A rental house hires out a telescopic camera crane on a wheeled dolly to film and television productions. Each hire brings a different remote head, stage and crew. The crane must therefore accept any common head, set up quickly and be serviceable between jobs.

The crew pans and tilts the arm by hand and rolls the dolly between positions. The reach changes under power during the shot, and the head must stay level throughout. Height is set between shots. The crane works in studios and outdoors, in dust and light rain. One stop action must end all powered motion.

This is a premium product: smooth motion and dependability come before price, though price still counts. About 12 are built a year. The maker is a small machinery firm with ordinary metal cutting, machining, forming, joining, printing and finishing, and has subcontractors for castings, extrusions, forgings, mouldings, heat treatment and circuit boards.

| Item | Target or limit |
|---|---|
| Reach, pan axis to head mount | 30 ft class (9.1 m) open; at most 2.5 m closed |
| Head, hung below its mount | 70 kg |
| Telescoping speed at the head | at least 1.3 m/s |
| Pan; tilt with arm closed | full turn; 45° up and down |
| Head stays level | at tilt speeds up to 15°/s, arm closed |
| Height adjustment | at least 450 mm |
| Overall length closed | at most 5.4 m |
| Stage door | 1.8 m wide, 2.4 m high |
| Mass with all weights | at most 1,600 kg |
| Any loose balance weight | at most 15 kg |
| Hand gaps beside powered travel | at least 100 mm |
| Head mount | Mitchell: 70 mm bore, keyway, castle nut up to 110 mm |
| Camera track | 40 mm tubes, 1,000 mm between centres |
| Supply | 230 V, 16 A socket; 2.8 kW |
| Outlets | 28 V 20 A for the head; 12 V 3 A for a monitor |

## Design

**What the reach does to the balance**

The head travels from 2.25 m to 9.14 m. I estimate that the moving tubes, nose and looms count as 344 kg on a weight that travels one third as far as the head. A 70 kg head adds 3 × 70 kg, so 554 kg must move 2.297 m backwards. With fixed weights the moment would change by 554 × 9.81 × 2.297 = 12.5 kN m, which no crew can hold.

| Choice | Alternative, at the brief's limits | Decision |
|---|---|---|
| Stages | From 2.5 m to 9.1 m, two need 3,300 mm strokes. Each tube grows by about 1,000 mm, and the closed arm reaches 5.8 m | Three strokes of 2,297 mm |
| Balance | A separately driven weight needs a second large servo that must always agree with the first | Twin belt loops move weights and first tube oppositely |
| Tubes | Extrusions need four large dies for 12 cranes a year | Welded plates |
| Lift | A hydraulic ram must hold 11 kN without sinking | Self-locking screw |

The weight plates hang on both sides of the arm, their middle only 8 mm above the tilt axis, so they hardly disturb the balance as the arm tilts. The same ratio cancels gravity along a tilted arm, which leaves the motor mainly acceleration and friction.

**Tubes that carry a 9 m arm**

The main tube is 260 mm wide. The moving tubes are 212 × 262, 164 × 224 and 116 × 186 mm. Fully open, the moment at the main tube's mouth rollers is about 10.8 kN m. The first moving tube has I ≈ 54 × 10⁶ mm⁴, so its lower face sees 10.8 × 10⁶ × 147 / (54 × 10⁶) = 29 MPa, where 6061-T6 yields at about 115 beside a weld. Fatigue at the welds and screw holes has to be worked out. Sag and sway matter more than strength, and need a test.

The rear rollers stand 1.10 m behind the mouth rollers, and the pair pushes up with 10.8 / 1.10 = 9.8 kN. Their tracks lie 11 mm inside the webs and bend the roof, so it is 10 mm thick in the main tube and 8 mm in the first moving tube.

Rollers run on hardened steel strips. Eccentric studs set the rear rollers, and screwed pads set the side play. At a stroke of 2,036 mm they all stand behind access holes in the next tube, so they can be adjusted on the built arm.

**Telescope drive**

A 1.5 kW servo with a spring brake drives through a 15:1 gearbox and a 22:28 belt stage to a 24-tooth pulley.

- Speed: 3,000 / 60 / 15 × 22/28 × 0.192 m = 0.50 m/s per stage, or 1.5 m/s at the head.
- Force: 4.9 × 15 × 28/22 × 0.92 / 0.0306 = 2.8 kN.
- Need: the moving masses count as about 1,980 kg at the belt. Full speed in 0.5 s takes 2.0 kN, leaving 0.8 kN for friction and the motor's own inertia.
- Gearbox: the 4.4 kN peak asks about 106 N m of its 120. The amplifier's 27 A could ask twice that, so its current must be limited.

Two main belts run side by side. The full carriage weighs about 620 kg and pulls 620 × 9.81 × sin 55° = 5.0 kN. One belt's cords break at 14 kN, so either alone should hold it; the grip of its eight clamped teeth needs a test.

The second and third moving tubes each have two 4 mm steel ropes that pull them out and two that pull them in. At 55° down and at rest, the second needs about 2.5 kN, and a start in 0.5 s adds up to 0.9 kN. If one rope fails, its partner loads a sheave with 2 × 3.4 = 6.8 kN, against a bearing rating of 7.8 kN.

**Hand-moved axes and the level head**

The yoke pans on two preloaded taper roller bearings and tilts on two 40 mm ball bearings. Friction brakes hold about 170 N m in pan and 200 N m in tilt. That suits a balanced arm only: taking a 70 kg head off the closed arm releases 70 × 9.81 × 2.25 = 1.5 kN m. The arm must be strapped down first.

Polyurethane buffers end the tilt. The open arm has an inertia of about 15,000 kg m², so at 10°/s it brings about 230 J. A buffer pair takes 2 × ½ × 12.5 kN × 18 mm = 225 J, so about 10°/s is its limit. Hands can swing faster: 15°/s brings 230 × 1.5² = 520 J, so the buffers must take over twice the energy at the same force and still leave 45° of tilt. Taller polyurethane would not. Oil dampers, whose force stays nearly level, would need at least 520 / 25 = 21 mm of stroke; how they fit beside the arm has to be worked out.

The nose has a 50:1 self-locking worm. Its motor gives 5.6 × 50 × 0.42 = 118 N m, where a head 50 mm off centre asks 34. Starting the telescope at 3 m/s² adds 70 × 3 = 210 N m for each metre that the head's middle hangs below the levelling axis. Beyond (118 − 34) / 210 = 0.4 m, half of which the mount takes up, the start must be gentler. Speed is 170 / 50 × 6 = 20°/s.

**Column and dolly**

About 1,120 kg rests on the lifting screw, or 11 kN on a 25 kN jack. One worm turn lifts 1 mm and takes about 7 N m at 25% efficiency, which suits a ratchet or drill. A clutch slips at 12 N m. The price is 500 turns for full lift.

With all weights and the head, each tyre carries about 1,520 / 4 = 380 kg on a level floor. On uneven ground two diagonally opposite ones may have to bear nearly all of it, about 1,520 / 2 = 760 kg each, which is far too much for a 450 kg tyre. The dolly therefore has trailer tyres, which bear 750 kg at road speed and more at walking pace, on rims for 800 kg. That spares 5% on an estimated mass, so the first crane must be weighed. Both ends steer, in opposition. Four jacks level and park the dolly, whose wheels have no brakes. On a slope 1.5 t can run away before the jacks are down, so two wheels need hand brakes and the track a clamp. How a brake reaches wheels that steer, and what slope brakes and clamp must hold, has to be worked out. V-groove track wheels ride turned up and are bolted on again pointing down.

**Making twelve a year**

| Pieces | Material | Process and what it asks |
|---|---|---|
| Tube webs, roofs, floors | 6061-T6 | Laser-cut, jig-drilled; welded from outside |
| Guides, tracks, carriage rails | C45 | Sawn flat bar; running face hardened and ground |
| Chassis | S355 | Sawn hollow section and laser-cut plate, welded |
| Columns | S355 | Sawn tube, honed; inner one chromed |
| Yoke cheeks, rear frames | 6061-T6 | Milled from plate |
| Pan post, trunnions | 42CrMo4 | Turned |
| Kingpins | C45 | Turned, hardened, ground |
| Weight plates | S235 | Laser-cut; no machining |
| Column bushes, keepers, trolleys | Acetal | Turned, sawn or milled |
| Handrails | S355 tube | Bent, jig-drilled |
| Belt guard | PA12 | Printed |

Motors, gearboxes, belts, bearings, rollers, ropes, jacks, tyres and operator controls are bought. The two circuit boards are made to order.

**Power, cables and stopping**

The 28 V supply gives 36 A: 20 for the head, 9 for levelling, 2 for trim and 2 for the rest. Looms hang in loops between the tube mouths and rolling trolleys. The head's lead ends bare and would have to be joined afresh for each head. Which 20 A plug suits the heads on hire, and how the nose holds it, has to be worked out. There is no slip ring; the mains cord allows one pan turn each way. Either stop button drops a contactor that cuts telescope, levelling and trim, and sets the telescope brake. A 25 A relay on the control board must drop too and cut the head's outlet, which would otherwise stay live and let the head move on. The board is drawn bare, so this relay isn't in the model yet.

**Assembly and service**

The chassis comes first, then column, pan bearings and far cheek. Each moving tube gets its rear frame and slides into the next tube from behind; mouth rollers and drive follow. The arm enters the yoke from the side, and the near cheek closes it. Carriage, nose, control box and handrails come next. The control box unplugs, apart from one earth lead on a stud, and hangs on four knobs. It sits 84 mm below the parking feet, and the cradle and the head mount reach 23 and 80 mm below them. Three 110 mm wooden blocks therefore go with the crane. One stands under each foot when the arm is set down, which leaves 26 mm under the box.

**Check against the brief**

The model below still lacks wheel brakes, a track clamp, stronger tilt buffers, hand shields, the head's plug and the relay for its outlet. They hold up its release.

| Target | Verdict |
|---|---|
| Reach | Met: 9.14 m and 2.25 m |
| 70 kg head | Balance and drive met by calculation; sag to be tested |
| Telescoping speed | Met by calculation: 1.5 m/s |
| Pan | Met: one turn each way, with the data lead to the dolly unplugged |
| Tilt | Missed with the column down: the floor stops the bare closed arm, set across the dolly, at about 37° either way. Column up and arm across the dolly, it reaches 50° up and 55° down; but at 45° down only 275 mm is left under the mount, so a taller hung head reaches less. Column down, 45° needs 500 − 275 = 225 mm more height plus the head's, and the door spares 280 mm. Does the buyer accept 45° with the column up, and for how tall a head? |
| Levelling | 20°/s by calculation; accuracy to be tested |
| Height adjustment | Met: 500 mm |
| Closed length | Met: 4.8 m |
| Stage door | Met: under 1.7 m wide even at full lock, 2.12 m high |
| Mass | Met by estimate: 1,390 kg, or 1,456 with small and tail weights; to be confirmed on the scales |
| Loose weight | Met: 12.9 kg |
| Hand gaps | Missed in several places, such as 40 mm at the tail hoop's clamps, 85 mm at the sliding weights, 24 mm at the tilt encoder, and 58 mm at the control panel's upper keys, which the weights pass at full speed. The drive crawls only for the last 150 mm toward each end, so shields are needed. How they keep hands out and still let the crew reach keys, brakes and weights has to be worked out |
| Head mount | Width met: 114 mm between brackets; the level sensor leaves 46 mm above the plate for the nut's height, to be tested |
| Track | Gauge met; the tubes' undersides must stand over 32 mm above the floor, or the road wheels come off |
| Supply | 1.5 + 1.0 kW plus losses, about 2.8 kW, with nothing to spare. A peak of 4.4 kN × 0.5 m/s = 2.2 kW at the belt would exceed it, so the amplifier's power limit has to be worked out, then tested |
| Outlets | Ratings met; the head's lead still lacks its plug, which must carry 20 A, and the voltage at the head is to be tested |
| Dust and rain | To be tested: the box has hoods and a lid seal, but the tubes are open |
| One stop action | Cuts all the crane's own drives, but the head's outlet only once its relay is fitted. Whether a head then lets its camera drop, and the stopping distance, are to be tested |
| Quick set-up | To be tested |
| Price | Not costed |

design.py (build123d, millimetres) builds the pieces and their assembly, and ends with product, the parts list, where each made piece names the folder of its shop programs. Part 1 of 7:

FILE: design.py
import functools
import math

from build123d import *


# ---------------------------------------------------------------- dolly (heights from the floor)
KINGPIN_X, KINGPIN_Y = 575, 435
TYRE_R, WHEEL_OUT = 230, 245  # 195/55 R10 C tyres, of 234 before the load presses them in; their middle lies WHEEL_OUT beyond the kingpin
FRAME_LOW, FRAME_TOP = 198, 298  # the chassis' box sections
FRAME_MID = (FRAME_LOW + FRAME_TOP) / 2
PLATE, BELLY_T, BOX_WALL = 12, 10, 4
DECK_TOP = FRAME_TOP + PLATE
DECK_X, DECK_Y = 205, 200
LEG_W, LEG_FROM = 80, 135
LEG_ANGLE = math.degrees(math.atan2(KINGPIN_Y, KINGPIN_X))
LEG_TO = round(math.hypot(KINGPIN_X, KINGPIN_Y)) - 62
BEAM_X, BEAM_W = 520, 60
SOCKET_X, SOCKET_Y = 197, 326  # sockets for the weight buckets
EAR_R, EYE_LUG = 56, (105, -80)
KINGPIN_D, KINGPIN_SCREW_R, KINGPIN_FLANGE = 50, 42, 18
BARREL_D, BARREL_BORE, BARREL_FLAT, BARREL_LOW, THRUST_T, NEEDLE_L = 90, 58, 38, 198.5, 5, 25
BARREL_TOP = FRAME_TOP - THRUST_T
STEER_ARM, STEER_ARM_Z = 115, 205
BOGIE_T, TRACK_X, TRACK_Z, TRACK_WHEEL_T = 10, 120, 325, 40  # the track wheels ride turned up beside each kingpin
GAUGE, TRACK_GROOVE = 1000, (32, 14)  # crane track of 40 mm tubes, and the width and depth of the wheels' V
BOGIE_Y = (GAUGE + TRACK_WHEEL_T) / 2 - KINGPIN_Y
STUB_D, BOGIE_BOLTS = 45, [(x, TYRE_R + z) for x in (-38, 38) for z in (-20, 20)]
HUB_IN, HUB_OUT, HUB_FACE, HUB_END, WHEEL_PCD = 190, 285, 285, 335, 101.6
LEVER_LOW, LEVER_T = 168, 16
LEVER_TOP = LEVER_LOW + LEVER_T
RELAY_Y, RELAY_ARM, RELAY_PIN, RELAY_STOP, STEER = -250, 250, 25, 110, 18
RELAY_FLANGE_T, RELAY_BOLTS = 10, [(-42, RELAY_Y), (42, RELAY_Y)]
CENTRE_LOCK = (34, 66)  # from the relay's pivot: a pin holds the wheels straight on rails
TILLER_SIDE, TIE_X, TIE_Y = 200, 75, 95  # the tie rods cross, so the inner wheels turn about 23 degrees and the outer 14, about one centre
SLEEVE_D, SLEEVE_BORE, PIVOT_D = 50, 36, 30  # for 360 N m from a hand on the push bar
PIVOT_CLEAR, PIVOT_PLAY = 0.1, 0.6  # the welded pin's room in its pressed bushes, and under its cap
PIVOT_TOP = FRAME_TOP + 2 + PIVOT_PLAY
TIE_Z, DRAG_Z = LEVER_TOP + 10.5, LEVER_LOW - 10.5
TIE_LENGTH, DRAG_LENGTH = math.hypot(STEER_ARM - TIE_X, KINGPIN_Y + TIE_Y), math.hypot(KINGPIN_X - RELAY_PIN, TILLER_SIDE)
FORK_X, FORK_Z, FORK_LOCK, FORK_GAP = 177, 215, 75, 19.8
BAR_D, BAR_WALL, BAR_LENGTH, BAR_ANGLES, HANDLE, HANDLE_D, HANDLE_WALL = 38, 3, 965, (62, 41), 400, 25, 2
JACK_TOPS, JACK_LENGTH, JACK_FLATS, JACK_HEAD, JACK_FOOT_H = (540, 505, 585, 585), 440, 17, 20, 30  # they reach 58 past the floor
STEM_L, STEM_SKIRT, STEM_SPIGOT = 220, 40, 40
STOW_X, STOW_Y, STOW_LOW, STOW_W, STOW_T = 360, 60, 208, 40, 20  # the tail weights ride on a bar between the rear legs
MAINS_BOX, MAINS_BOX_Y, MAINS_GLAND_Z, MAINS_GLAND_L = (150, 56, 70), 168, 35, 30  # behind the column
MAINS_BOX_SCREWS, DECK_EARTH = [(x, MAINS_BOX_Y + y) for x in (-84, 84) for y in (-22, 22)], (-112, 146)

# ---------------------------------------------------------------- column and yoke
LIFT, LIFT_LEAD, LIFT_WORM = 500, 6, 6
LIFT_TURN = 360 * LIFT_WORM / LIFT_LEAD  # degrees of the jack's worm for each millimetre
COLUMN_D, COLUMN_BORE, COLUMN_TOP = 200, 184.6, 1120
FLANGE_W, FLANGE_TOP = 260, DECK_TOP + PLATE
FLANGE_BOLTS = [(x, y) for x in (-112, 112) for y in (-60, 60)]
GUSSET_H, GUSSET_OUT = 255, 180
INNER_D, INNER_BORE, INNER_LOW, INNER_TOP = 140, 115.6, 345, 1160
LOWER_BUSH_Z, BUSH_H, BUSH_PEGS, CLAMP_Z = INNER_LOW + LIFT + 5, 50, (870, 1078), 1095
KEY_W, KEY_PLAY, KEY_IN, KEY_SCREWS = 20, 0.25, 79.7, (380, 590, 800)
JACK_SCREWS, JACK_WORM = [(x, y) for x in (-45, 45) for y in (-35, 35)], (32, 245)
NUT_SCREW_R, LIFT_NUT_TOP, CLUTCH = 31, INNER_LOW + 28, (52, 94, 120)  # the slip clutch's back, front and hexagon's end, along the worm
RAM_SCREW_R, POST_SPIGOT, POST_SCREWS = 64, 90, 12  # screws go into both ends of the inner column's wall
NUT_PLATE_SCREWS = [(x, y) for x in (-27, 27) for y in (-58, 58)]
BRIDGE_LOW, BRIDGE_TOP, CHEEK_W, CHEEK_Y, CHEEK_T = 1194, 1284, 110, 150, 30
PAN_LOW, PAN_HIGH, TAPER_T = 1217.75, 1250, 21.75  # backs of the two cups
POST_TOP, POST_FLANGE_D = BRIDGE_TOP - 1, 150
CHEEK_SCREWS, CHEEK_MIDDLE = [(-37, 1270), (37, 1270), (-37, 1249), (37, 1249), (-17, 1209), (17, 1209)], (0, 1249)
CHEEK_DOWELS = [(-37, 1229), (37, 1229), (-40, 1208), (40, 1208)]
CHEEK_DOWEL_HOLE = 12.05  # the dowels are pressed into the bridge, and slide into blind holes in the cheeks
WAIST_TOP, LANE_Y, LANE_STEPS = 1265, (50, 131), [(23, 1240), (38, 1213)]  # the bridge clears the arm and its leads by 4 degrees past each end of the tilt
PAN_CAP_SCREWS, PAN_CAP_T = [(0, -66), (0, 66)], 9
BRAKE_R, BRAKE_PAD_T, BRAKE_STUD, BRAKE_HEAD = 246, 12, 20, 14  # the weights pass 26 clear of the brakes' heads
PAN_COLLAR_D, PAN_COLLAR_T, PAN_SLIT, PAN_LUG, PAN_LEVER_Y, PAN_COLLAR_SCREWS = 168, 20, 6, 22, -100, [(-27, 102), (27, 102)]
CAP_SCREWS, CAP_T, ENCODER_EAR = [(u, v) for u in (-39, 39) for v in (-39, 39)], 5, 24
TILT_Z, TILT_UP, TILT_DOWN = 1650, 50, 55
STOP_FACE, STOP_T, STOP_LOW, BUFFER_H = ((76, 1375), (137, 1330)), 18, 1248, 50  # the face of a tilt buffer, whose thrust passes through the bridge's edge
STOP_SCREWS, STOP_DOWELS = [(-14, 1316), (14, 1316)], [(-38, 1302), (38, 1302)]
BUFFER_W, BUFFER_TIP, BUFFER_BASE, BUFFER_HOLES = 75, 13, 6, [(-20, 7), (20, 7)]
YOKE_BOX_SCREWS = (1236, 1352)

# ---------------------------------------------------------------- arm (heights from the tilt axis)
STROKE = 2297  # of each stage: 2250 closed, 9140 open
HALF_W, HALF_H = (130, 106, 82, 58), (150, 131, 112, 93)  # main section, then the three moving ones
WEB_T, FLOOR_T = (5, 4, 4, 4), (6, 5, 5, 5)
ROOF_T, ROOF_TOP = (10, 8, 5, 5), (154, *HALF_H[1:])  # thick roofs take the rear rollers' 4.9 and 3 kN with under 5 MPa at the roots of their welds
MAIN_TOP, CEILING = ROOF_TOP[0], [top - t for top, t in zip(ROOF_TOP, ROOF_T)]
IN_W = [w - t for w, t in zip(HALF_W, WEB_T)]
IN_H = [h - t for h, t in zip(HALF_H, FLOOR_T)]
MOUTH, END = (-1575, -1750, -1925, -2125), (2280, 1770, 1595, 1460)
FRONT = (*MOUTH[:3], -2100)  # where guides, trolleys and windows are measured from
GUIDE_W, GUIDE_T, GUIDE_LENGTH, TRACK_T, TRACK_LENGTH = 20, 6, 2500, 5, 2380
GUIDE_SCREWS, TRACK_SCREWS = [25 + 490 * k for k in range(6)], [20 + 468 * k for k in range(6)]
GUIDE_Y = [w - GUIDE_W / 2 for w in HALF_W]
TRACK_Y, TRACK_SUNK = [w - 11 for w in IN_W[:3]] + [26], (2.5, 0.5, 0, 0)
TRACK_FROM = [x - TRACK_LENGTH for x in (*(end + 60 for end in END[1:]), END[3] - 95)]
MOUTH_ROLLER_R, MOUTH_ROLLER_X, REAR_ROLLER_R, ECCENTRIC = 26, -33, 15, 1
PAD_L, PAD_PLAY, STUD_LOCK_IN = 32, 0.2, 15
SERVICE_STROKE, KEY_HOLE, LOCK_HOLE = 2036, 10.5, 6.5  # at this stroke every rear roller, its set screw and each side pad stand behind a hole
COLLAR_T, COLLAR_SCREWS, KEEPER_X = 10, [(x, z) for x in (13, 37) for z in (-42, 42)], -45
COLLAR_EYE_X, COLLAR_EYE_Z = -20, (120, 95, 85)
SHAFT_COVER_D, SHAFT_COVER_T, SHAFT_COVER_R = 48, 3, 18
ANCHOR_T, ROPE_OFF, ROPE_D = 15, 9, 4
ROPE_PASS, STUD_BARREL, ROPE_TAKE_UP, STUD_THREAD = 10.5, 35, 45, 20
SHEAVE_R, SHEAVE_X, SHELF_X, SHELF_T, ROPE_KEEPER = 40, 95, 80, 12, 46
RETURN_Z = {1: 68, 2: -68}  # height of the pull-in ropes round the rear of that section
FRAME_T, SPIGOT, FRAME_SCREWS = 32, 18, (-14, 14)
SIDE_WINDOWS, SIDE_COVER = (330, 1410), (305, 1130)
SIDE_POST, SIDE_WINDOW_R = {1: 280, 2: 200, 3: 40}, {1: 40, 2: 40, 3: 18}  # the post between two windows carries the shear of the next section's rollers
SIDE_COVER_SCREWS = [(SIDE_COVER[1] / 2, z) for z in (-25, 25)]  # a cover is fast in its middle only
SIDE_COVER_ENDS, SIDE_COVER_FLOAT, SHOULDER_D = [(x, z) for x in (13, SIDE_COVER[1] - 13) for _, z in SIDE_COVER_SCREWS], 1.5, 4  # its ends slide as it warms
TROLLEY_X, TROLLEY_T, TROLLEY_EAR, TROLLEY_EYE_Z = 57, 25, 34, 80
TROLLEY_WHEEL_R, TROLLEY_AXLES, TROLLEY_GAP = 6.5, (4.5, 20.5), 2.7
MAIN_WINDOWS = [[(-1125, 92), (-1125, -105), (-915, 92)], [(-815, 105), (-1015, -88), (-815, -88)],
                [(-760, 92), (-760, -105), (-555, 92)], [(-1155, 105), (-1255, 12), (-1155, 12)]]
COVER_SCREWS = [(-1178, 98), (-790, 98), (-562, 98), (-562, -92), (-790, -92), (-1350, -92), (-1263, 14)]
PATCH_SCREWS = [(x, z) for x in (-1260, -1165) for z in (-85, -20)] + [(-1218, -42)]
CRADLE_T, CRADLE_X, SECTOR_R, TRUNNION_SEAT = 15, 150, 262, 46
CRADLE_SCREWS = [(x, z) for x in (-130, -90, 90, 130) for z in (-62, 0, 66, 130)] + [(-235, -68), (235, -68)]  # 310 N of shear each under the loaded arm
CRADLE_DOWELS = [(-110, -31), (110, -31), (-268, -68), (268, -68)]  # the outer ones take the blow of the tilt's stops
DATA_PLATE, TYPE_PLATE = (300, 495, -85, 105), (-1505, -1420, 8, 72)
STRIP, STRIP_Z, STRIP_SCREWS = (154, 2187), 132, (180, 1170, 2165)
RAIL_Y, RAIL_W, RAIL_T, RAIL_FROM = 132, 60, 8, -350
RAIL_SCREW_Y, RAIL_SUNK, RAIL_SCREWS = 117, 1.5, [-322 + 117 * k for k in range(23)]  # nose down, a hold-down roller's 1.2 kN pull one M8 with 4 kN at most
TOP_PLATE_SCREWS, SIGHT_X = [(x, y) for x in (-1515, -1276) for y in (-45, 45)], -1484
ARM_EYES, EYE_Y, PAD_T = (-1369, 2221), 100, 15
FEET = [(-565, -100), (-565, 100), (2175, 0)]
GLAND_Y, GLAND_Z, GLAND_L = 50, 50, 20
LEAD_DROP = 20  # the leads run under the main section in two lanes, which pass beside the pan bearing; each has its place and diameter
LEADS = {"hand unit": (-108, 8), "nose": (-88, 12), "yoke": (-72, 6), "data": (-60, 4), "head": (61, 12), "monitor": (78, 8), "draw wire": (91, 5), "mains": (108, 14)}
COMBS, COMB_H, COMB_SCREW_Y = (-490, -150, 150, 460, 760, 1060), 34, 37.5
COMB_SCREWS = [(x, y) for x in COMBS for y in (-COMB_SCREW_Y, COMB_SCREW_Y)]
JUNCTION_SCREWS, WIRE_SCREWS = [(-978, 0), (-707, 0)], [(-1507, -60), (-1433, -60)]
BUFFER_X, BUFFER_SCREWS = END[1] - STROKE - 20, [24 * k - 60 for k in range(6)]
BUFFER_L, REAR_BUFFERS = 40, [(-22, -122), (22, -122)]
REAR_BLOCK_X, REAR_BLOCK_SCREWS = END[1] + FRAME_T + BUFFER_L, [(x, y) for x in (10, 30) for y in (-38, 38)]
MAGNET_L, MAGNET_ROD_Z, DRAINS = 180, -126, [(-1100, 0), (2245, 0)]  # a limit sensor trips 150 before the end, and stays tripped
SENSOR_POST, SENSOR_TOP, SENSOR_LOW, LOOM_HOLE = 38, (2000, -62), (1830, -60), (2110, 70)
UPSTAND, LOOM_WAYS = 20, {"motor": (8, 6, 10), "feedback": (-4, -4, 7), "trim": (-10, 10, 6), "earth": (12, -8, 3), "rear limit": (-4, -14, 3), "front limit": (-15, -2, 3)}
TRIM_LEAD_Y, CLIP_AT, CLIP_Z = -87, (2080, -77), 6
TROUGH_X, TROUGH_W, TROUGH_H, TROUGH_T, TROUGH_SCREWS = (-390, 2060), 25, 20, 3, (-370, 230, 1430, 2040)
CHAIN_W, CHAIN_H, CHAIN_WAY, CHAIN_BEND_X, CHAIN_FIXED_X, CHAIN_END_L = 17, 15, 10, -345, 820, 30  # it is fixed in the middle of the carriage's way
HATCH_X, HATCH_SCREWS = END[1] + FRAME_T + 35, [(0, -54), (0, 54)]

# ---------------------------------------------------------------- telescope drive
PITCH, BELT_BACK, BELT_LAND, BELT_TIP = 8, 1.55, 0.69, 4.07  # HTD 8M
MAIN_TEETH, UPPER_TEETH, MOTOR_TEETH, GEARBOX = 24, 28, 22, 15
MAIN_R, UPPER_R, MOTOR_R = (n * PITCH / (2 * math.pi) for n in (MAIN_TEETH, UPPER_TEETH, MOTOR_TEETH))
IDLER_X, DRIVE_X, BELT_Z, BELT_W, BELT_Y = -540, 2220, 166, 25, 14  # two belts side by side
BELTS_W, DRIVE_SHAFT_D = 2 * BELT_Y + BELT_W, 25
SHORT_BELT_Y, SHORT_BELT_W, SHORT_BELT_C, GEAR_SLOT = 70, 30, 219.87, 3  # the centres of a belt of 80 teeth, and how far they can be set each way
GEAR_X = 2205
GEAR_Z = BELT_Z - math.sqrt(SHORT_BELT_C ** 2 - (DRIVE_X - GEAR_X) ** 2)
MOTOR_Y, MOTOR_FACE = -19, GEAR_X - 100
DRIVE_CHEEK_Y, DRIVE_CHEEK_T, END_PLATE_T, DRIVE_TOP = 31, 20, 20, 210
END_PLATE_X = END[0] - END_PLATE_T
END_VENTS = [(y, z) for y in range(-90, 11, 20) for z in range(-110, 11, 20)]
NEAR_CHEEK_SCREWS, FAR_CHEEK_SCREWS, END_SCREWS = (80, 130, 196), (-52, 80, 130, 196), (-70, 20, 105)
DRIVE_DOWELS = [(s * (DRIVE_CHEEK_Y + DRIVE_CHEEK_T / 2), z) for s in (-1, 1) for z in (105, 147)]
GEAR_SCREWS = MOTOR_SCREWS = [(u, v) for u in (-41, 41) for v in (-41, 41)]
GUARD_FROM, GUARD_SCREWS, GUARD_WALL = 2125, [(2135, 63), (2135, 90)], 4
CLAMP_L, CLAMP_W, CLAMP_T, CLAMP_GROOVE = 70, 80, 6, 3.5
CLAMP_SCREWS = [(x, y) for x in (-24, 0, 24) for y in (-33, 33)]
BRACKET_SCREWS = [(-20, 115), (20, 115)]
IDLER_FROM, IDLER_TO, IDLER_TOP, IDLER_Y, IDLER_T, TAKE_UP = -605, -370, 250, 31, 15, 6
IDLER_FOOT_TOP, IDLER_FOOT_SCREWS, IDLER_POST_SCREWS = 190, [(x, 172) for x in (-470, -435, -395)], [(-594, 182), (-594, 215)]
IDLER_CAP_SCREWS = [(-578, 240), (-510, 240), (-410, 240)]

# ---------------------------------------------------------------- carriage and weights
WEIGHT_X, WEIGHT_W, WEIGHT_LOW, WEIGHT_TOP, WEIGHT_T, WEIGHTS = -85, 280, -228, 244, 12.7, 20
TIE_BOLTS, WEIGHT_BAR_Z, WEIGHT_BAR, HANGER_T, WEIGHT_STUD = (156, -54), 55, (100, 20), 16, 285
CARRIAGE_FROM, CARRIAGE_TO, CARRIAGE_ROLLERS = -330, 55, (-305, -45)
BEAM_LIP, BEAM_IN, BEAM_OUT, BEAM_LOW, BEAM_STEP, BEAM_TOP = 143, 167, 217, 116, 164, 216  # the lip carries the rollers in over the webs
SADDLE_T, SADDLE_SCREW_Y, WEIGHT_BAR_END = 16, 200, 500  # the bars pass 100 clear of the guard
SADDLE_TOP = BEAM_TOP + SADDLE_T
SADDLE_SCREWS, HANGER_SCREWS = (-315, -150, -10), [(x, z) for x in (-195, 25) for z in (140, 195)]
PEGS, PEG_L = [(x, y) for x in (-128, -45) for y in (-160, 160)], 85
SMALL_WEIGHT, SMALL_WEIGHTS = (250, 80, 8), 5  # a side: ten of 1.2 kg fill the step between two plates
CARRIAGE_CLAMP_L, CARRIAGE_CLAMP_T, CARRIAGE_CLAMP_SCREWS = 136, 33, [(x, y) for x in (-56, -32, -8, 8, 32, 56) for y in (-33, 33)]
CARRIAGE_CLAMP_X, CARRIAGE_BUFFERS = CARRIAGE_FROM + CARRIAGE_CLAMP_L / 2, [(-16, 175), (16, 175)]
CARRIAGE_STOP_X = CARRIAGE_FROM + CARRIAGE_CLAMP_L + BUFFER_L + STROKE
CARRIAGE_STOP_SCREWS = [(CARRIAGE_STOP_X + x, 175) for x in (10, 30)]
TAIL_WEIGHT, TAIL_WEIGHT_T, TAIL_WEIGHTS, TAIL_STUDS, TAIL_STUD_L = (-125, 125, -80, 200), 20, 5, [(0, 60), (0, 170)], 150
TRIM, TRIM_Z, TRIM_ROD_Y, TRIM_LEAD, TRIM_BLOCK, TRIM_SCREW_Y = 75, SADDLE_TOP + 24, 90, 2, 15, 50
TRIM_MOTOR_SCREWS = [(u, v) for u in (-15.5, 15.5) for v in (-15.5, 15.5)]  # NEMA 17

# ---------------------------------------------------------------- handrails and guard
HAND_D, HAND_WALL, HAND_BEND, HAND_Z, FOOT_T = 38, 2, 76, -143, 10
FOOT_W, RAIL_SPIGOT_D, RAIL_SPIGOT_L, RAIL_LOCK_Y = 92, 33.6, 110, 208
FOOT_OFFSET = 20  # the rear handrails' front feet stand clear of the tilt's stops
REAR_RAIL, REAR_RAIL_Y, FRONT_RAIL, FRONT_RAIL_Y = (-405, 2425), 620, (-1470, -550), 560  # at full stroke the weights stop 54 short of the tail rail
FOOT_SCREWS = [(x, z) for x in (-36, 36) for z in (-114, -130)]
OFFSET_FOOT_SCREWS = [(-36, -130), (-36, -114), (0, -114), (36, -114)]
TAIL_FOOT_SCREWS = [(x, -118) for x in (2100, 2120, 2140, 2215, 2235, 2255)]
BRACE_TOP, BRACE_LOW, BRACE_D, BRACE_WALL = (-400, HALF_W[0] + FOOT_T, 110), (FRONT_RAIL[1], 474, -100), 25, 2
BRACE_SCREWS = [(BRACE_TOP[0] - 30, BRACE_TOP[2]), (BRACE_TOP[0] + 30, BRACE_TOP[2])]
HOOP_D, HOOP_BEND, HOOP_X, HOOP_TOP, GUARD_Z, GUARD_D = 32, 55, (-305, 2223), 385, 296, 30
TAIL_HOOP_Y, TAIL_HOOP_TOP, HOOP_SEAT = 440, 455, 24
CLAMP_BOLT_Y, SLIDER_X, SLIDER_HALF = 26, (1468, 1127), 78
SLIDER_SCREWS = [(31, -50), (31, 50)]
CLAMP_CAP_T, HOOP_CLAMP_H, HOOP_LOCK_Z = 25, 50, 38

# ---------------------------------------------------------------- hand unit, on the far front handrail
HAND_UNIT_X, HAND_CASE, HAND_POCKET, HAND_LID_T = -930, (150, 76, 56), (130, 64, 46), 4
HAND_CASE_TOP, HAND_GLAND_Z, HAND_GLAND_L = HOOP_CLAMP_H + HAND_CASE[2], HOOP_CLAMP_H + 25, 22
HAND_LID_SCREWS = [(x, y) for x in (-70, 70) for y in (-25, 25)]
HAND_STOP, HAND_ROCKER, HAND_SPEED, HAND_MARK, CONTROL_DEEP = (-42, 0), (40, 0), (4, -16), (4, 16), 22

# ---------------------------------------------------------------- levelling nose
NOSE_X, NOSE_Z = -2250, -120
NOSE_FRONT, NOSE_BACK, NOSE_LOW, NOSE_TOP, NOSE_IN, NOSE_OUT = -2335, -2135, -174, 115, 70, 85
BACK_T, FRONT_T = 12, 10
PLUG_SCREWS, BACK_SCREWS = [(x, z) for x in (-2112, -2088) for z in (-42, 42)], [(y, z) for y in (-41, 41) for z in (-70, 70)]
NOSE_EYE, CROWN_SCREWS = (-2100, 80), [(-2112, 130), (-2080, 130)]
NOSE_SIDE_SCREWS = [(NOSE_BACK - BACK_T / 2, z) for z in (-80, 10, 95)] + [(NOSE_FRONT + FRONT_T / 2, z) for z in (-65, 95)]
LID_SCREWS, LID_SPIGOT = [(x, NOSE_TOP - 6) for x in (-2300, -2235, -2170)], 12
WORM_RATIO, WORM_CENTRES, WORM_D, WORM_CASE_TOP = 50, 63, 30, 96
WORM_X, WORM_CASE_SCREWS, WIRE_EYE = NOSE_X + WORM_CENTRES, [(y, z) for y in (-20, 20) for z in (-50, -28)], (0, -159)
NOSE_DOWELS, KEYWAY_W, KEYWAY_TO = [(NOSE_BACK - BACK_T / 2, z) for z in (-35, 55)], 8, 15.8
NOSE_MOTOR_SCREWS, NOSE_MOTOR_FLANGE = [(u, v) for u in (-23.5, 23.5) for v in (-23.5, 23.5)], 6
BRACKET_Y, BRACKET_T, HEAD_TOP, HEAD_T, HEAD_SCREWS = 63, 12, -185, 14, (-28, 0, 28)
NOSE_BOARD, NOSE_BOARD_AT, NOSE_SOCKET = (90, 80), (-2270, 40), (-2305, -30)
NOSE_PLUG_L, NOSE_PLUG_OUT = 75, 18
NOSE_BOARD_HOLES = [(u, v) for u in (-40, 40) for v in (-35, 35)]
NOSE_HEADERS = {"loom": (-36, -4), "motor": (36, 10), "sensor": (6, -33)}

# ---------------------------------------------------------------- control box
BOX_X, BOX_Y, BOX_LOW, BOX_TOP, TRAY_T, BOX_END_T = (1432, 1975), (-150, 130), -301, -156, 3, 10
BOX_FLOOR, BOX_RIM = BOX_LOW + TRAY_T, BOX_TOP - 2  # the lid's seal of 3 is squeezed to 2
LID_Y, SEAL_W, SEAL_T, LID_PAD = (-160, 145), 15, 3, 14  # the lid overhangs, so that water off the arm drips clear
BOX_KNOBS = [(x, y) for x in (1412, 1995) for y in (-60, 60)]
BOX_ENDS = (BOX_X[0] + BOX_END_T / 2, BOX_X[1] - BOX_END_T / 2)
TRAY_SCREWS, BOX_LID_SCREWS = [(x, z) for x in BOX_ENDS for z in (-275, -180)], [(x, y) for x in BOX_ENDS for y in (-110, 100)]
PANEL_Z, METER_X, BREAKER_X, STOP_X, START_X = -263, 1488, 1553, 1654, 1714
PANEL_SCREWS = [(x, z) for x in (1452, 1738) for z in (-288, -168)]
DISPLAY_AT, DISPLAY_SCREWS = (1857, -228), [(u, v) for u in (-99, 99) for v in (-60, 60)]
SOCKETS = [(y, z) for z in (-205, -250) for y in (-110, -65, -20, 25)]
MAINS_IN, FAN_AT = (80, -240), (0, -225)
MOTOR_OUT, REAR_SOCKETS = (100, -210), {"feedback": (62, -205), "trim": (-105, -205), "rear limit": (-70, -250), "front limit": (-105, -250)}  # all the arm's leads unplug
PLUG_THREAD, PLUG_L, MOTOR_PLUG_L, END_EARTHS = 14, 58, 75, [(-70, -200), (100, -250)]
INLET_AT, INLET_HOOD, FAN_HOOD, HOOD_DEEP, HOOD_WALL, MAT_T = (1568, -213), (196, 80), (64, 70), 25, 2, 6
BOX_DRAINS = [(x, y) for x in (BOX_X[0] + 14, BOX_X[1] - 14) for y in (-105, 88)]
AMPLIFIER, SUPPLY, CONTACTOR, FILTER, RESISTOR, CONVERTER = (1850, 55), (1560, 70), (1715, 80), (1715, -25), (1850, -65), (1707, -77)
TRAY_EARTH, PANEL_EARTH, ARM_EARTH, EARTH_STUD = (1462, 0), (1600, -200), (1985, 20), 10
UNIT_SCREWS = {AMPLIFIER: 60, SUPPLY: 75, CONTACTOR: 14, FILTER: 16, RESISTOR: 65, CONVERTER: 24}
BOARD, BOARD_AT, STANDOFF = (160, 100), (1570, -42), 10
BOARD_HOLES = [(u, v) for u in (-75, 0, 75) for v in (-45, 45)]
SOCKET_HEADERS = ("nose", "yoke", "head", "monitor", "hand unit", "track", "data", "draw wire")
CONTROL_HEADERS = {"supply": (-58, 42), "head": (-34, 42), "nose": (-16, 42), "monitor": (14, 42), "trim": (32, 42), "coil": (48, 42), "fan": (62, 42),
                   "hand unit": (-73, 14), "yoke": (-73, -20), "track": (-52, -43), "draw wire": (-24, -43), "data": (18, -43), "display": (40, -43), "stop": (60, -43),
                   "amplifier": (73, 16), "rear limit": (73, -10), "front limit": (73, -26)}

# ---------------------------------------------------------------- materials and finishes
ALU, ALU_SHEET, STEEL, MILD, C45 = "aluminium 6061-T6", "aluminium 5052-H32", "structural steel S355", "mild steel S235", "steel C45"
BRONZE, ACETAL, HARD = "phosphor bronze", "acetal (POM)", "bearing steel 100Cr6"
BLACK, GREY, ORANGE, ZINC, BRIGHT, DARK = "#27292c paint", "#3b3d41 paint", "#e8731a paint", "zinc steel", "aluminium", "blackened steel"
CLEAR = {3: 3.4, 4: 4.5, 5: 5.5, 6: 6.6, 8: 9, 10: 11, 12: 13.5, 16: 17.5}
COARSE = {3: 0.5, 4: 0.7, 5: 0.8, 6: 1, 8: 1.25, 10: 1.5, 12: 1.75, 16: 2, 20: 2.5, 24: 3}
X, Y, Z = Vector(1, 0, 0), Vector(0, 1, 0), Vector(0, 0, 1)
SIDES, CUT = (-1, 1), Mode.SUBTRACT
TIGHT, LEAD_IN = 0.015, 0.5  # of a bearing ring that is pressed in or on, and of its seat
PIECES = {}


# ================================================================ features
def at(point, way=Z, x=None):
    """The place at a point whose z axis points that way."""
    way = Vector(way)
    return Plane(Vector(point), x or (X if abs(way.X) < 0.9 else Y), way).location


def block(x0, x1, y0, y1, z0, z1, mode=Mode.ADD):
    with Locations(((x0 + x1) / 2, (y0 + y1) / 2, (z0 + z1) / 2)):
        Box(abs(x1 - x0), abs(y1 - y0), abs(z1 - z0), mode=mode)


def bosses(points, way, d, length, mode=Mode.ADD):
    with Locations(*[at(p, way) for p in points]):
        Cylinder(d / 2, length, align=(Align.CENTER, Align.CENTER, Align.MIN), mode=mode)


def holes(points, way, d, depth):
    """Holes that start at the points and go that way; a tapped one has its thread's major diameter."""
    bosses(points, way, d, depth, CUT)


def countersunk(points, way, m, depth, sunk=0):
    """Clearance holes for ISO 10642 screws."""
    holes(points, way, CLEAR[m], depth)
    with Locations(*[at(p, way) for p in points]):
        Cone(1.12 * m + sunk, 0.12 * m, m + sunk, align=(Align.CENTER, Align.CENTER, Align.MIN), mode=CUT)


def seat(point, way, d, depth):
    """A bore for a bearing, with its lead-in."""
    holes([point], way, d, depth)
    with Locations(at(point, way)):
        Cone(d / 2 + LEAD_IN, d / 2 - LEAD_IN, 2 * LEAD_IN, align=(Align.CENTER, Align.CENTER, Align.MIN), mode=CUT)


def outline(points):
    """A sketch through corners (u, v), or (u, v, radius) where they are rounded."""
    area = sum(a[0] * b[1] - a[1] * b[0] for a, b in zip(points, [*points[1:], points[0]]))
    with BuildSketch() as sketch:
        Polygon(*[p[:2] for p in (points if area > 0 else points[::-1])], align=None)
        for u, v, r in (p for p in points if len(p) > 2 and p[2]):
            fillet(sketch.vertices().sort_by_distance((u, v, 0))[0], r)
    return sketch.sketch


def oblong(u0, u1, v0, v1, r=0):
    return [(u0, v0, r), (u1, v0, r), (u1, v1, r), (u0, v1, r)]


def both_sides(half):
    """A whole outline from the half with u > 0."""
    return [*half, *[(-p[0], *p[1:]) for p in half[::-1]]]


def prism(axis, shape, low, high, mode=Mode.ADD):
    """Extrudes a sketch or a list of corners along an axis. It lies in (y, z), (x, z) or (x, y)."""
    sketch = outline(shape) if isinstance(shape, list) else shape
    plane = Plane.YZ.offset(low) if axis is X else Plane.XZ.offset(-low) if axis is Y else Plane.XY.offset(low)
    extrude(plane * sketch, amount=high - low, dir=axis, mode=mode)


def turned(profile, mode=Mode.ADD):
    """Revolves corners (radius, z) about z."""
    revolve(Plane.XZ * outline(profile), Axis.Z, mode=mode)


def stepped(*steps, bore=0, edge=0.5):
    """The profile of a shaft or sleeve from (diameter, z from, z to), with both ends chamfered."""
    side = [(d / 2, z) for d, *ends in steps for z in ends]
    (r0, z0), (r1, z1) = side[0], side[-1]
    return [(bore / 2, z0), (r0 - edge, z0), (r0, z0 + edge), *side[1:-1], (r1, z1 - edge), (r1 - edge, z1), (bore / 2, z1)]


def slot(a, b, width):
    with BuildSketch() as sketch:
        SlotCenterPoint(((a[0] + b[0]) / 2, (a[1] + b[1]) / 2), b, width)
    return sketch.sketch


def hexagon(across, turn=0):
    with BuildSketch() as sketch:
        RegularPolygon(across / 2, 6, major_radius=False, rotation=turn)
    return sketch.sketch


def polar(r, degrees):
    return r * math.cos(math.radians(degrees)), r * math.sin(math.radians(degrees))


def ring_of(r, count, z, first=45):
    return [(*polar(r, first + 360 * k / count), z) for k in range(count)]


def on_x(points, x):
    return [(x, y, z) for y, z in points]


def on_y(points, y):
    return [(x, y, z) for x, z in points]


def on_z(points, z):
    return [(x, y, z) for x, y in points]


def shifted(points, du, dv=0):
    return [(u + du, v + dv) for u, v in points]


def made(material, finish, **more):
    """Lists make_<piece> as a piece that the shop makes."""
    def listed(make):
        make.piece = make.__name__[5:].replace("_", " ").capitalize()
        PIECES[make.piece] = {"folder": make.__name__[5:], "material": material, "finish": finish, **more}
        return functools.cache(make)
    return listed


def bought(sold_as, finish, **more):
    """Lists make_<piece> as a standard part, or as a part of a unit that is sold under that name."""
    def listed(make):
        make.piece = make.__name__[5:].replace("_", " ").capitalize()
        PIECES[make.piece] = {"bought": sold_as, "finish": finish, **more}
        return functools.cache(make)
    return listed


def thread(male, d, start, end, pitch=None):
    return {"male": male, "d": d, "pitch": pitch or COARSE[d], "from": list(start), "to": list(end)}


def tapped(d, points, way, depth):
    return [thread(False, d, p, Vector(p) + way * depth) for p in points]


# ================================================================ standard parts
CAP, BUTTON, FLAT, BOLT, GRUB = "ISO4762", "ISO7380", "ISO10642", "ISO4017", "ISO4026"
NUT, THIN_NUT, LOCK_NUT = "ISO4032", "ISO4035", "ISO7040"
KINDS = {CAP: "Cap screw", BUTTON: "Button screw", FLAT: "Countersunk screw", BOLT: "Bolt", GRUB: "Set screw",
         NUT: "Nut", THIN_NUT: "Thin nut", LOCK_NUT: "Lock nut"}
CAP_HEAD, BUTTON_HEAD = {3: 5.5, 4: 7, 5: 8.5, 6: 10, 8: 13, 10: 16, 12: 18, 16: 24}, {3: 5.7, 4: 7.6, 5: 9.5, 6: 10.5, 8: 14, 10: 17.5}
FLATS, BOLT_HEAD = {6: 10, 10: 16, 12: 18, 16: 24, 20: 30, 24: 36}, {10: 6.4, 12: 7.5, 16: 10}
NUT_H = {(NUT, 12): 10.8, (NUT, 16): 14.8, (THIN_NUT, 6): 3, (THIN_NUT, 12): 6, (THIN_NUT, 24): 12, (LOCK_NUT, 6): 5.2, (LOCK_NUT, 20): 18}
BEARINGS = {6004: (20, 42, 12), 6005: (25, 47, 12), 6205: (25, 52, 15), 6208: (40, 80, 18), 61907: (35, 55, 10)}
RING_GRAMS = {6208: {"inner": 110, "outer": 260}, 61907: {"inner": 28, "outer": 50}}


def standard(name, make, **entry):
    make.piece = name
    PIECES[name] = entry
    return functools.cache(make)


@functools.cache
def screw(kind, m, length):
    def make():
        top = {CAP: m, BUTTON: 0.55 * m}.get(kind, 0)
        head = {CAP: lambda r: [(r, 0), (r, 0.9 * m), (r - 0.1 * m, m)], BUTTON: lambda r: [(r, 0), (r, 0.1 * m), (0.8 * r, 0.35 * m), (0.45 * r, top)]}
        with BuildPart() as part:
            tip = [(0, -length), (m / 2 - 0.4, -length), (m / 2, 0.4 - length)]
            if kind in head:
                turned([*tip, (m / 2, 0), *head[kind]((CAP_HEAD if kind == CAP else BUTTON_HEAD)[m] / 2), (0, top)])
            elif kind == FLAT:
                turned([*tip, (m / 2, -0.62 * m), (1.12 * m, 0), (0, 0)])
            else:
                turned([*tip, (m / 2, 0), (0, 0)])
            if kind == BOLT:
                prism(Z, hexagon(FLATS[m]), 0, BOLT_HEAD[m])
            else:
                prism(Z, hexagon({CAP: 0.8, GRUB: 0.5}.get(kind, 0.6) * m), top - 0.4 * m, top, CUT)
        return part.part
    return standard(f"{KINDS[kind]} M{m}x{length}", make, bought=f"{kind} M{m}x{length}", finish="stainless steel")


@functools.cache
def nut(kind, m):
    def make():
        with BuildPart() as part:
            prism(Z, hexagon(FLATS[m]), 0, NUT_H[kind, m])
            if kind == LOCK_NUT:
                bosses([(0, 0, NUT_H[kind, m])], Z, 0.9 * FLATS[m], 0.3 * m)
            holes([(0, 0, 0)], Z, m, 2 * m)
        return part.part
    return standard(f"{KINDS[kind]} M{m}", make, bought=f"{kind} M{m}", finish=DARK if m == 16 else ZINC)


@functools.cache
def dowel(d, length):
    def make():
        with BuildPart() as part:
            turned(stepped((d, 0, length), edge=d / 10))
        return part.part
    return standard(f"Dowel {d}x{length}", make, bought=f"ISO2338 {d}x{length}", finish="ground steel")


def sleeve(outer, inner, length):
    with BuildPart() as part:
        turned(oblong(inner / 2, outer / 2, 0, length))
    return part.part


@functools.cache
def bearing(size, ring):
    """The inner or outer ring of a sealed ball bearing; the outer one takes in balls and seals."""
    d, outer, width = BEARINGS[size]
    split = d + 0.32 * (outer - d)
    sizes = (split, d, width) if ring == "inner" else (outer, split + 0.6, width)
    more = {"bought": f"ball bearing {size}-2RS, {d} x {outer} x {width}", "material": HARD, "grams": RING_GRAMS[size][ring]} if size in RING_GRAMS else {"bought": f"BEARING {size}"}
    return standard(f"Bearing {size} {ring} ring", lambda: sleeve(*sizes), finish="ground steel", **more)


@bought("ISO7089 M12", ZINC)
def make_washer_m12():
    return sleeve(24, 13, 2.5)


@bought("large washer ISO 7094 M8, 28 x 3", ZINC, material=MILD, grams=13)
def make_large_washer():
    return sleeve(28, 9, 3)


@bought("large washer ISO 7093 M10, 30 x 2.5", "stainless steel", material="stainless steel 304", grams=12)
def make_cheek_washer():
    return sleeve(30, 10.5, 2.5)


@bought("MAGNET 6x3", "nickel")
def make_magnet():
    with BuildPart() as part:
        bosses([(0, 0, 0)], Z, 6, 3)
    return part.part


@bought(f"magnet rod 12 x {MAGNET_L} in a stainless tube, stud M6", "stainless steel", material="stainless steel 304", grams=150, threads=[thread(True, 6, (0, 0, 0), (0, 0, -12))])
def make_limit_magnet():
    with BuildPart() as part:
        turned(stepped((6, -12, 0), (12, 0, MAGNET_L)))
    return part.part


@bought(f"magnet bar {MAGNET_L} x 20 x 6 in a stainless sheath", "stainless steel", material="stainless steel 304", grams=160)
def make_carriage_magnet():
    with BuildPart() as part:
        prism(Z, oblong(0, MAGNET_L, -10, 10, 2), -6, 0)
    return part.part


def eye_bolt(m, shank, inner, wire):
    with BuildPart() as part:
        turned([(0, -shank), (m / 2, -shank), (m / 2, 0), (1.2 * m, 0), (1.2 * m, 0.3 * m), (0.3 * wire, 0.7 * wire), (0, 0.7 * wire)])
        with Locations(Location((0, 0, inner / 2 + wire + 0.5), (90, 0, 0))):
            Torus((inner + wire) / 2, wire / 2)
    return part.part


STRAP_EYE, LOOM_EYE, WIRE_RING, LOOM_D = 27.5, 18.5, 11.5, 14  # from the seat to the middle of the ring


@bought("eye bolt M12, 30 mm eye", DARK, material=MILD, grams=150, threads=[thread(True, 12, (0, 0, 0), (0, 0, -12))])
def make_strap_eye():
    return eye_bolt(12, 12, 30, 12)


@bought("eye bolt M6, 12 mm eye", "stainless steel", material="stainless steel 304", grams=15, threads=[thread(True, 6, (0, 0, 0), (0, 0, -10))])
def make_wire_eye():
    return eye_bolt(6, 10, 12, 5)


def loom_clamp(shank):
    """It opens for the loom, and its thumb screw draws it shut."""
    with BuildPart() as part:
        prism(Y, [(-12, 0), (12, 0), (12, LOOM_EYE + 12, 3), (-12, LOOM_EYE + 12, 11)], -7, 7)
        bosses([(0, 0, 0)], -Z, 8, shank)
        bosses([(12, 0, LOOM_EYE + 4)], X, 5, 9)
        bosses([(21, 0, LOOM_EYE + 4)], X, 16, 7)
        holes([(0, -7, LOOM_EYE)], Y, LOOM_D, 14)
    return part.part


@bought("hinged cable clamp for 14 mm, rubber-lined, stud M8 x 9", "stainless steel", material="stainless steel 304", grams=60, threads=[thread(True, 8, (0, 0, 0), (0, 0, -9))])
def make_loom_eye():
    return loom_clamp(9)


@bought("hinged cable clamp for 14 mm, rubber-lined, stud M8 x 16", "stainless steel", material="stainless steel 304", grams=63, threads=[thread(True, 8, (0, 0, 0), (0, 0, -16))])
def make_trolley_eye():
    return loom_clamp(16)


def knob(m, length, d, high):
    with BuildPart() as part:
        turned([(0, -length), (m / 2, -length), (m / 2, 0), (0.3 * d, 0), (0.3 * d, 0.4 * high), (d / 2, 0.4 * high), (d / 2, high, 2), (0, high)])
        holes(ring_of(d / 2 + 0.06 * d, 8, 0.4 * high), Z, 0.22 * d, high)
    return part.part


BRAKE_THREAD = [thread(True, 12, (0, 0, 0), (0, 0, -BRAKE_STUD))]


@bought(f"flat knurled thumb screw M12 x {BRAKE_STUD}", "stainless steel", material="stainless steel 304", grams=80, threads=BRAKE_THREAD)
def make_brake_screw():
    return knob(12, BRAKE_STUD, 32, BRAKE_HEAD)


@bought(f"flat clamping lever 100, stud M12 x {BRAKE_STUD}", DARK, material=MILD, grams=160, threads=BRAKE_THREAD)
def make_brake_lever():
    """6 N m on it and 1.5 on the thumb screw opposite hold the tilt with 200 N m"""
    with BuildPart() as part:
        turned(stepped((12, -BRAKE_STUD, 0), (24, 0, BRAKE_HEAD), edge=1))
        prism(Z, slot((0, 0), (100, 0), 16), BRAKE_HEAD - 9, BRAKE_HEAD - 1)
    return part.part


@bought("adjustable clamping lever 80 with long collar, stud M10 x 44", "stainless steel", material="stainless steel 304", grams=230, threads=[thread(True, 10, (0, 0, 0), (0, 0, -44))])
def make_pan_lever():
    with BuildPart() as part:
        turned(stepped((10, -44, 0), (18, 0, 40), (24, 40, 62), edge=1))
        prism(Z, slot((0, 0), (80, 0), 14), 49, 60)
    return part.part


BAR_LOCK = "ball lock pin 12 x 60, T handle, stainless, 62 kN double shear"
BAR_LOCK_D = 12  # pin diameter
BAR_LOCK_GRIP = 60  # grip length, shoulder to balls
BAR_LOCK_TIP = 11  # length past the grip
BAR_LOCK_BALL = 4.6  # ball diameter
BAR_LOCK_OVER = 14.5  # across the balls, locked
BAR_LOCK_SHOULDER = 17  # shoulder diameter
BAR_LOCK_ST = 3  # shoulder thickness
BAR_LOCK_HL = 50  # handle length
BAR_LOCK_HW = 19  # handle width
BAR_LOCK_HH = 18  # handle height
BAR_LOCK_BUTTON = 10  # button diameter
BAR_LOCK_TRAVEL = 4  # button travel


@bought(BAR_LOCK, "stainless steel", material="stainless steel 304", grams=75.8)
def make_bar_lock_pin():
    up, down = (Align.CENTER, Align.CENTER, Align.MIN), (Align.CENTER, Align.CENTER, Align.MAX)
    with BuildPart() as pin:
        Cylinder(BAR_LOCK_D / 2, BAR_LOCK_GRIP + BAR_LOCK_TIP, align=down)
        chamfer(pin.edges().sort_by(Axis.Z)[0], 0.15 * BAR_LOCK_D)
        Cylinder(BAR_LOCK_SHOULDER / 2, BAR_LOCK_ST, align=up)
        Cylinder(BAR_LOCK_D / 2, BAR_LOCK_ST + BAR_LOCK_HH / 2, align=up)  # the stem, fast in the handle
        side = BAR_LOCK_OVER / 2 - BAR_LOCK_BALL / 2
        with Locations((side, 0, -BAR_LOCK_GRIP - BAR_LOCK_BALL / 2), (-side, 0, -BAR_LOCK_GRIP - BAR_LOCK_BALL / 2)):
            Sphere(BAR_LOCK_BALL / 2)
    return pin.part


@bought(BAR_LOCK, "black plastic", material="pa6", grams=16.1)
def make_bar_lock_handle():
    with BuildPart() as handle:
        with BuildSketch(Plane.XY.offset(BAR_LOCK_ST)):
            RectangleRounded(BAR_LOCK_HL, BAR_LOCK_HW, BAR_LOCK_HW / 2 - 0.01)
        extrude(amount=BAR_LOCK_HH)
        fillet(handle.faces().sort_by(Axis.Z)[-1].edges() + handle.faces().sort_by(Axis.Z)[0].edges(), 1.5)
        with Locations((0, 0, BAR_LOCK_ST)):
            Cylinder(BAR_LOCK_D / 2, BAR_LOCK_HH, mode=Mode.SUBTRACT)
        with Locations((0, 0, BAR_LOCK_ST + BAR_LOCK_HH)):  # the button's pocket
            Cylinder(BAR_LOCK_BUTTON / 2 + 0.15, 2 * (BAR_LOCK_TRAVEL + 2.2), mode=Mode.SUBTRACT)
    return handle.part


@bought(BAR_LOCK, "red", material="aluminium", grams=1.48)
def make_bar_lock_button():
    with BuildPart() as button:
        with Locations((0, 0, BAR_LOCK_ST + BAR_LOCK_HH - 2)):
            Cylinder(BAR_LOCK_BUTTON / 2, BAR_LOCK_TRAVEL + 3, align=(Align.CENTER, Align.CENTER, Align.MIN))
        fillet(button.edges().sort_by(Axis.Z)[-1], 0.6)
    return button.part


ANGLE_LOCK = "ball lock pin 10 x 60, T handle, stainless, 43 kN double shear"
ANGLE_LOCK_D = 10  # pin diameter
ANGLE_LOCK_GRIP = 60  # grip length, shoulder to balls
ANGLE_LOCK_TIP = 9.6  # length past the grip
ANGLE_LOCK_BALL = 3.8  # ball diameter
ANGLE_LOCK_OVER = 12  # across the balls, locked
ANGLE_LOCK_SHOULDER = 14  # shoulder diameter
ANGLE_LOCK_ST = 2.5  # shoulder thickness
ANGLE_LOCK_HL = 40  # handle length
ANGLE_LOCK_HW = 15  # handle width
ANGLE_LOCK_HH = 15  # handle height
ANGLE_LOCK_BUTTON = 8  # button diameter
ANGLE_LOCK_TRAVEL = 3  # button travel

@bought(ANGLE_LOCK, "stainless steel", material="stainless steel 304", grams=50.2)
def make_angle_lock_pin():
    up, down = (Align.CENTER, Align.CENTER, Align.MIN), (Align.CENTER, Align.CENTER, Align.MAX)
    with BuildPart() as pin:
        Cylinder(ANGLE_LOCK_D / 2, ANGLE_LOCK_GRIP + ANGLE_LOCK_TIP, align=down)
        chamfer(pin.edges().sort_by(Axis.Z)[0], 0.15 * ANGLE_LOCK_D)
        Cylinder(ANGLE_LOCK_SHOULDER / 2, ANGLE_LOCK_ST, align=up)
        Cylinder(ANGLE_LOCK_D / 2, ANGLE_LOCK_ST + ANGLE_LOCK_HH / 2, align=up)  # the stem, fast in the handle
        side = ANGLE_LOCK_OVER / 2 - ANGLE_LOCK_BALL / 2
        with Locations((side, 0, -ANGLE_LOCK_GRIP - ANGLE_LOCK_BALL / 2), (-side, 0, -ANGLE_LOCK_GRIP - ANGLE_LOCK_BALL / 2)):
            Sphere(ANGLE_LOCK_BALL / 2)
    return pin.part


@bought(ANGLE_LOCK, "black plastic", material="pa6", grams=8.5)
def make_angle_lock_handle():
    with BuildPart() as handle:
        with BuildSketch(Plane.XY.offset(ANGLE_LOCK_ST)):
            RectangleRounded(ANGLE_LOCK_HL, ANGLE_LOCK_HW, ANGLE_LOCK_HW / 2 - 0.01)
        extrude(amount=ANGLE_LOCK_HH)
        fillet(handle.faces().sort_by(Axis.Z)[-1].edges() + handle.faces().sort_by(Axis.Z)[0].edges(), 1.5)
        with Locations((0, 0, ANGLE_LOCK_ST)):
            Cylinder(ANGLE_LOCK_D / 2, ANGLE_LOCK_HH, mode=Mode.SUBTRACT)
        with Locations((0, 0, ANGLE_LOCK_ST + ANGLE_LOCK_HH)):  # the button's pocket
            Cylinder(ANGLE_LOCK_BUTTON / 2 + 0.15, 2 * (ANGLE_LOCK_TRAVEL + 2.2), mode=Mode.SUBTRACT)
    return handle.part


@bought(ANGLE_LOCK, "red", material="aluminium", grams=0.81)
def make_angle_lock_button():
    with BuildPart() as button:
        with Locations((0, 0, ANGLE_LOCK_ST + ANGLE_LOCK_HH - 2)):
            Cylinder(ANGLE_LOCK_BUTTON / 2, ANGLE_LOCK_TRAVEL + 3, align=(Align.CENTER, Align.CENTER, Align.MIN))
        fillet(button.edges().sort_by(Axis.Z)[-1], 0.6)
    return button.part


PLUNGER = "index plunger M20x1.5, pin 10, travel 10, with rest position"
PLUNGER_D, PLUNGER_PITCH, PLUNGER_THREAD, PLUNGER_AF, PLUNGER_HEX = 20, 1.5, 33, 22, 10
PLUNGER_PIN, PLUNGER_TRAVEL, PLUNGER_KNOB, PLUNGER_KNOB_H = 10, 10, 33, 32


@bought(PLUNGER, ZINC, material=MILD, grams=61, threads=[thread(True, PLUNGER_D, (0, 0, -1), (0, 0, -PLUNGER_THREAD), PLUNGER_PITCH)])
def make_plunger_body():
    with BuildPart() as part:
        turned(stepped((PLUNGER_D, -PLUNGER_THREAD, 1), edge=0.9))
        prism(Z, hexagon(PLUNGER_AF), 0, PLUNGER_HEX)
        holes([(0, 0, -PLUNGER_THREAD)], Z, PLUNGER_PIN + 0.06, PLUNGER_THREAD + PLUNGER_HEX)
    return part.part


@bought(PLUNGER, "black plastic", material=C45, grams=61)
def make_plunger_pin():
    low, r, tip = PLUNGER_HEX + 0.3, PLUNGER_KNOB / 2, -PLUNGER_THREAD - PLUNGER_TRAVEL
    with BuildPart() as part:
        turned(stepped((PLUNGER_PIN, tip, low + 1), edge=0.8))
        turned([(0, low), (0.6 * r, low), (0.6 * r, low + 12, 6), (r, low + 18, 3), (r, low + PLUNGER_KNOB_H, 8), (0, low + PLUNGER_KNOB_H)])
    return part.part


@bought("ISO4035 M20x1.5", ZINC)
def make_plunger_nut():
    with BuildPart() as part:
        prism(Z, hexagon(FLATS[PLUNGER_D]), 0, PLUNGER_D / 2)
        holes([(0, 0, 0)], Z, PLUNGER_D, PLUNGER_D / 2)
    return part.part


@bought("star knob M8 x 36 with brass tip", "black plastic", material=MILD, grams=60, threads=[thread(True, 8, (0, 0, 0), (0, 0, -36))])
def make_clamp_knob():
    return knob(8, 36, 34, 18)


@bought("star knob M6 x 12", "black plastic", material=MILD, grams=30, threads=[thread(True, 6, (0, 0, 0), (0, 0, -12))])
def make_box_knob():
    return knob(6, 12, 30, 18)


def parallel_key(width, high, length):
    with BuildPart() as part:
        prism(Z, slot((-(length - width) / 2, 0), ((length - width) / 2, 0), width), 0, high)
    return part.part


# ================================================================ dolly
def box_section(width, length):
    """A length of the chassis' hollow section along x, about its middle height."""
    high = (FRAME_TOP - FRAME_LOW) / 2
    prism(X, oblong(-width / 2, width / 2, -high, high, 2 * BOX_WALL), *length)
    prism(X, oblong(BOX_WALL - width / 2, width / 2 - BOX_WALL, BOX_WALL - high, high - BOX_WALL, BOX_WALL), *length, CUT)


def mitre(x, degrees, way):
    """Cuts off what lies that way along x of an upright plane through x, which moves by tan(degrees) * y."""
    lean = 200 * math.tan(math.radians(degrees))
    prism(Z, [(x - lean, -200), (x + lean, 200), (x + way * 600, 200), (x + way * 600, -200)], -100, 100, CUT)


LEG_SLOPE = KINGPIN_Y / KINGPIN_X
LEG_SKIN = LEG_W / 2 / math.cos(math.radians(LEG_ANGLE))
BEAM_HALF, SOCKET_ROOT = BEAM_X * LEG_SLOPE - LEG_SKIN, SOCKET_X * LEG_SLOPE + LEG_SKIN


@made(STEEL, BLACK)
def make_belly_plate():
    with BuildPart() as part:
        prism(Z, both_sides([(45, RELAY_Y - 40, 30), (110, -DECK_Y, 20), (DECK_X, -DECK_Y, 15), (DECK_X, DECK_Y, 15)]), FRAME_LOW - BELLY_T, FRAME_LOW)
        holes([(0, RELAY_Y, FRAME_LOW)], -Z, SLEEVE_D + 0.4, BELLY_T)
        holes(on_z([(0, RELAY_Y + RELAY_STOP), *RELAY_BOLTS], FRAME_LOW), -Z, 10, BELLY_T)
        holes(on_z(shifted([CENTRE_LOCK], 0, RELAY_Y), FRAME_LOW), -Z, PLUNGER_D, BELLY_T)
        countersunk(on_z(JACK_SCREWS, FRAME_LOW - BELLY_T), Z, 10, BELLY_T)
    return part.part


@made(STEEL, BLACK)
def make_chassis_leg():
    with BuildPart() as part:
        box_section(LEG_W, (LEG_FROM, LEG_TO))
    return part.part


@made(STEEL, BLACK)
def make_end_beam():
    with BuildPart() as part:
        box_section(BEAM_W, (-BEAM_HALF - 50, BEAM_HALF + 50))
        mitre(BEAM_HALF, LEG_ANGLE, 1)
        mitre(-BEAM_HALF, -LEG_ANGLE, -1)
    return part.part


@made(STEEL, BLACK)
def make_bucket_socket():
    with BuildPart() as part:
        box_section(LEG_W, (SOCKET_ROOT - 50, SOCKET_Y))
        mitre(SOCKET_ROOT, -LEG_ANGLE, -1)
    return part.part


@made(STEEL, BLACK)
def make_socket_cap():
    with BuildPart() as part:
        prism(Z, oblong(-LEG_W / 2 + 1, LEG_W / 2 - 1, -49, 49, 7), 0, BOX_WALL)
        holes([(0, -38, 0)], Z, 7, BOX_WALL)  # vent and drain
    return part.part


@made(STEEL, BLACK)
def make_deck():
    with BuildPart() as part:
        prism(Z, oblong(-DECK_X, DECK_X, -DECK_Y, DECK_Y, 15), FRAME_TOP, DECK_TOP)
        prism(Z, oblong(-68, 68, -60, CLUTCH[2] + 5, 10), FRAME_TOP, DECK_TOP, CUT)  # the lifting jack passes
        holes(on_z(FLANGE_BOLTS, DECK_TOP), -Z, 12, PLATE)
        holes(on_z(MAINS_BOX_SCREWS, DECK_TOP), -Z, 5, PLATE)
        holes([(*DECK_EARTH, DECK_TOP)], -Z, 4, PLATE)
    return part.part


def ear():
    """The plate that reaches from a leg to its kingpin, about its middle; the leg comes from -x, -y."""
    with BuildSketch() as sketch:
        with Locations(Rot(0, 0, LEG_ANGLE)):
            add(outline([(-190, -34, 10), (EAR_R, -EAR_R - 8, EAR_R), (EAR_R, EAR_R + 8, EAR_R), (-190, 34, 10)]))
    prism(Z, sketch.sketch, -PLATE / 2, PLATE / 2)


@made(STEEL, BLACK)
def make_lower_ear():
    with BuildPart() as part:
        ear()
        holes([(0, 0, -PLATE / 2)], Z, KINGPIN_D + 0.3, PLATE)
    return part.part


@made(STEEL, BLACK)
def make_upper_ear():
    with BuildPart() as part:
        ear()
        prism(Z, slot((0, 0), EYE_LUG, 50), -PLATE / 2, PLATE / 2)
        holes([(0, 0, -PLATE / 2)], Z, KINGPIN_D + 0.3, PLATE)
        holes(ring_of(KINGPIN_SCREW_R, 4, -PLATE / 2), Z, 8, PLATE)
        holes([(*EYE_LUG, -PLATE / 2)], Z, 12, PLATE)
    return part.part


@made(STEEL, BLACK)
def make_pivot_sleeve():
    with BuildPart() as part:
        turned(stepped((SLEEVE_D, LEVER_TOP + 2, FRAME_TOP), bore=SLEEVE_BORE))
    return part.part


@made(STEEL, BLACK)
def make_pivot_flange():
    """Bolts the relay's sleeve to the belly plate."""
    with BuildPart() as part:
        prism(Z, [(-72, 0, 12), (0, -42, 34), (72, 0, 12), (0, 42, 34)], FRAME_LOW, FRAME_LOW + RELAY_FLANGE_T)
        holes([(0, 0, FRAME_LOW)], Z, SLEEVE_D + 0.4, RELAY_FLANGE_T)
        holes(on_z(shifted(RELAY_BOLTS, 0, -RELAY_Y), FRAME_LOW), Z, CLEAR[10], RELAY_FLANGE_T)
    return part.part


@made(BRONZE, "bronze")
def make_pivot_bush():
    with BuildPart() as part:
        turned(stepped((SLEEVE_BORE + 0.04, -24, 0), (44, 0, 2), bore=PIVOT_D, edge=0.4))
    return part.part


@made(STEEL, ZINC)
def make_pivot_pin():
    with BuildPart() as part:
        turned(stepped((PIVOT_D - PIVOT_CLEAR, LEVER_LOW - 6, PIVOT_TOP), edge=1))
        holes([(0, 0, PIVOT_TOP)], -Z, 8, 22)
    return part.part


@made(STEEL, ZINC)
def make_pivot_cap():
    with BuildPart() as part:
        turned(stepped((44, 0, 5), bore=CLEAR[8]))
    return part.part
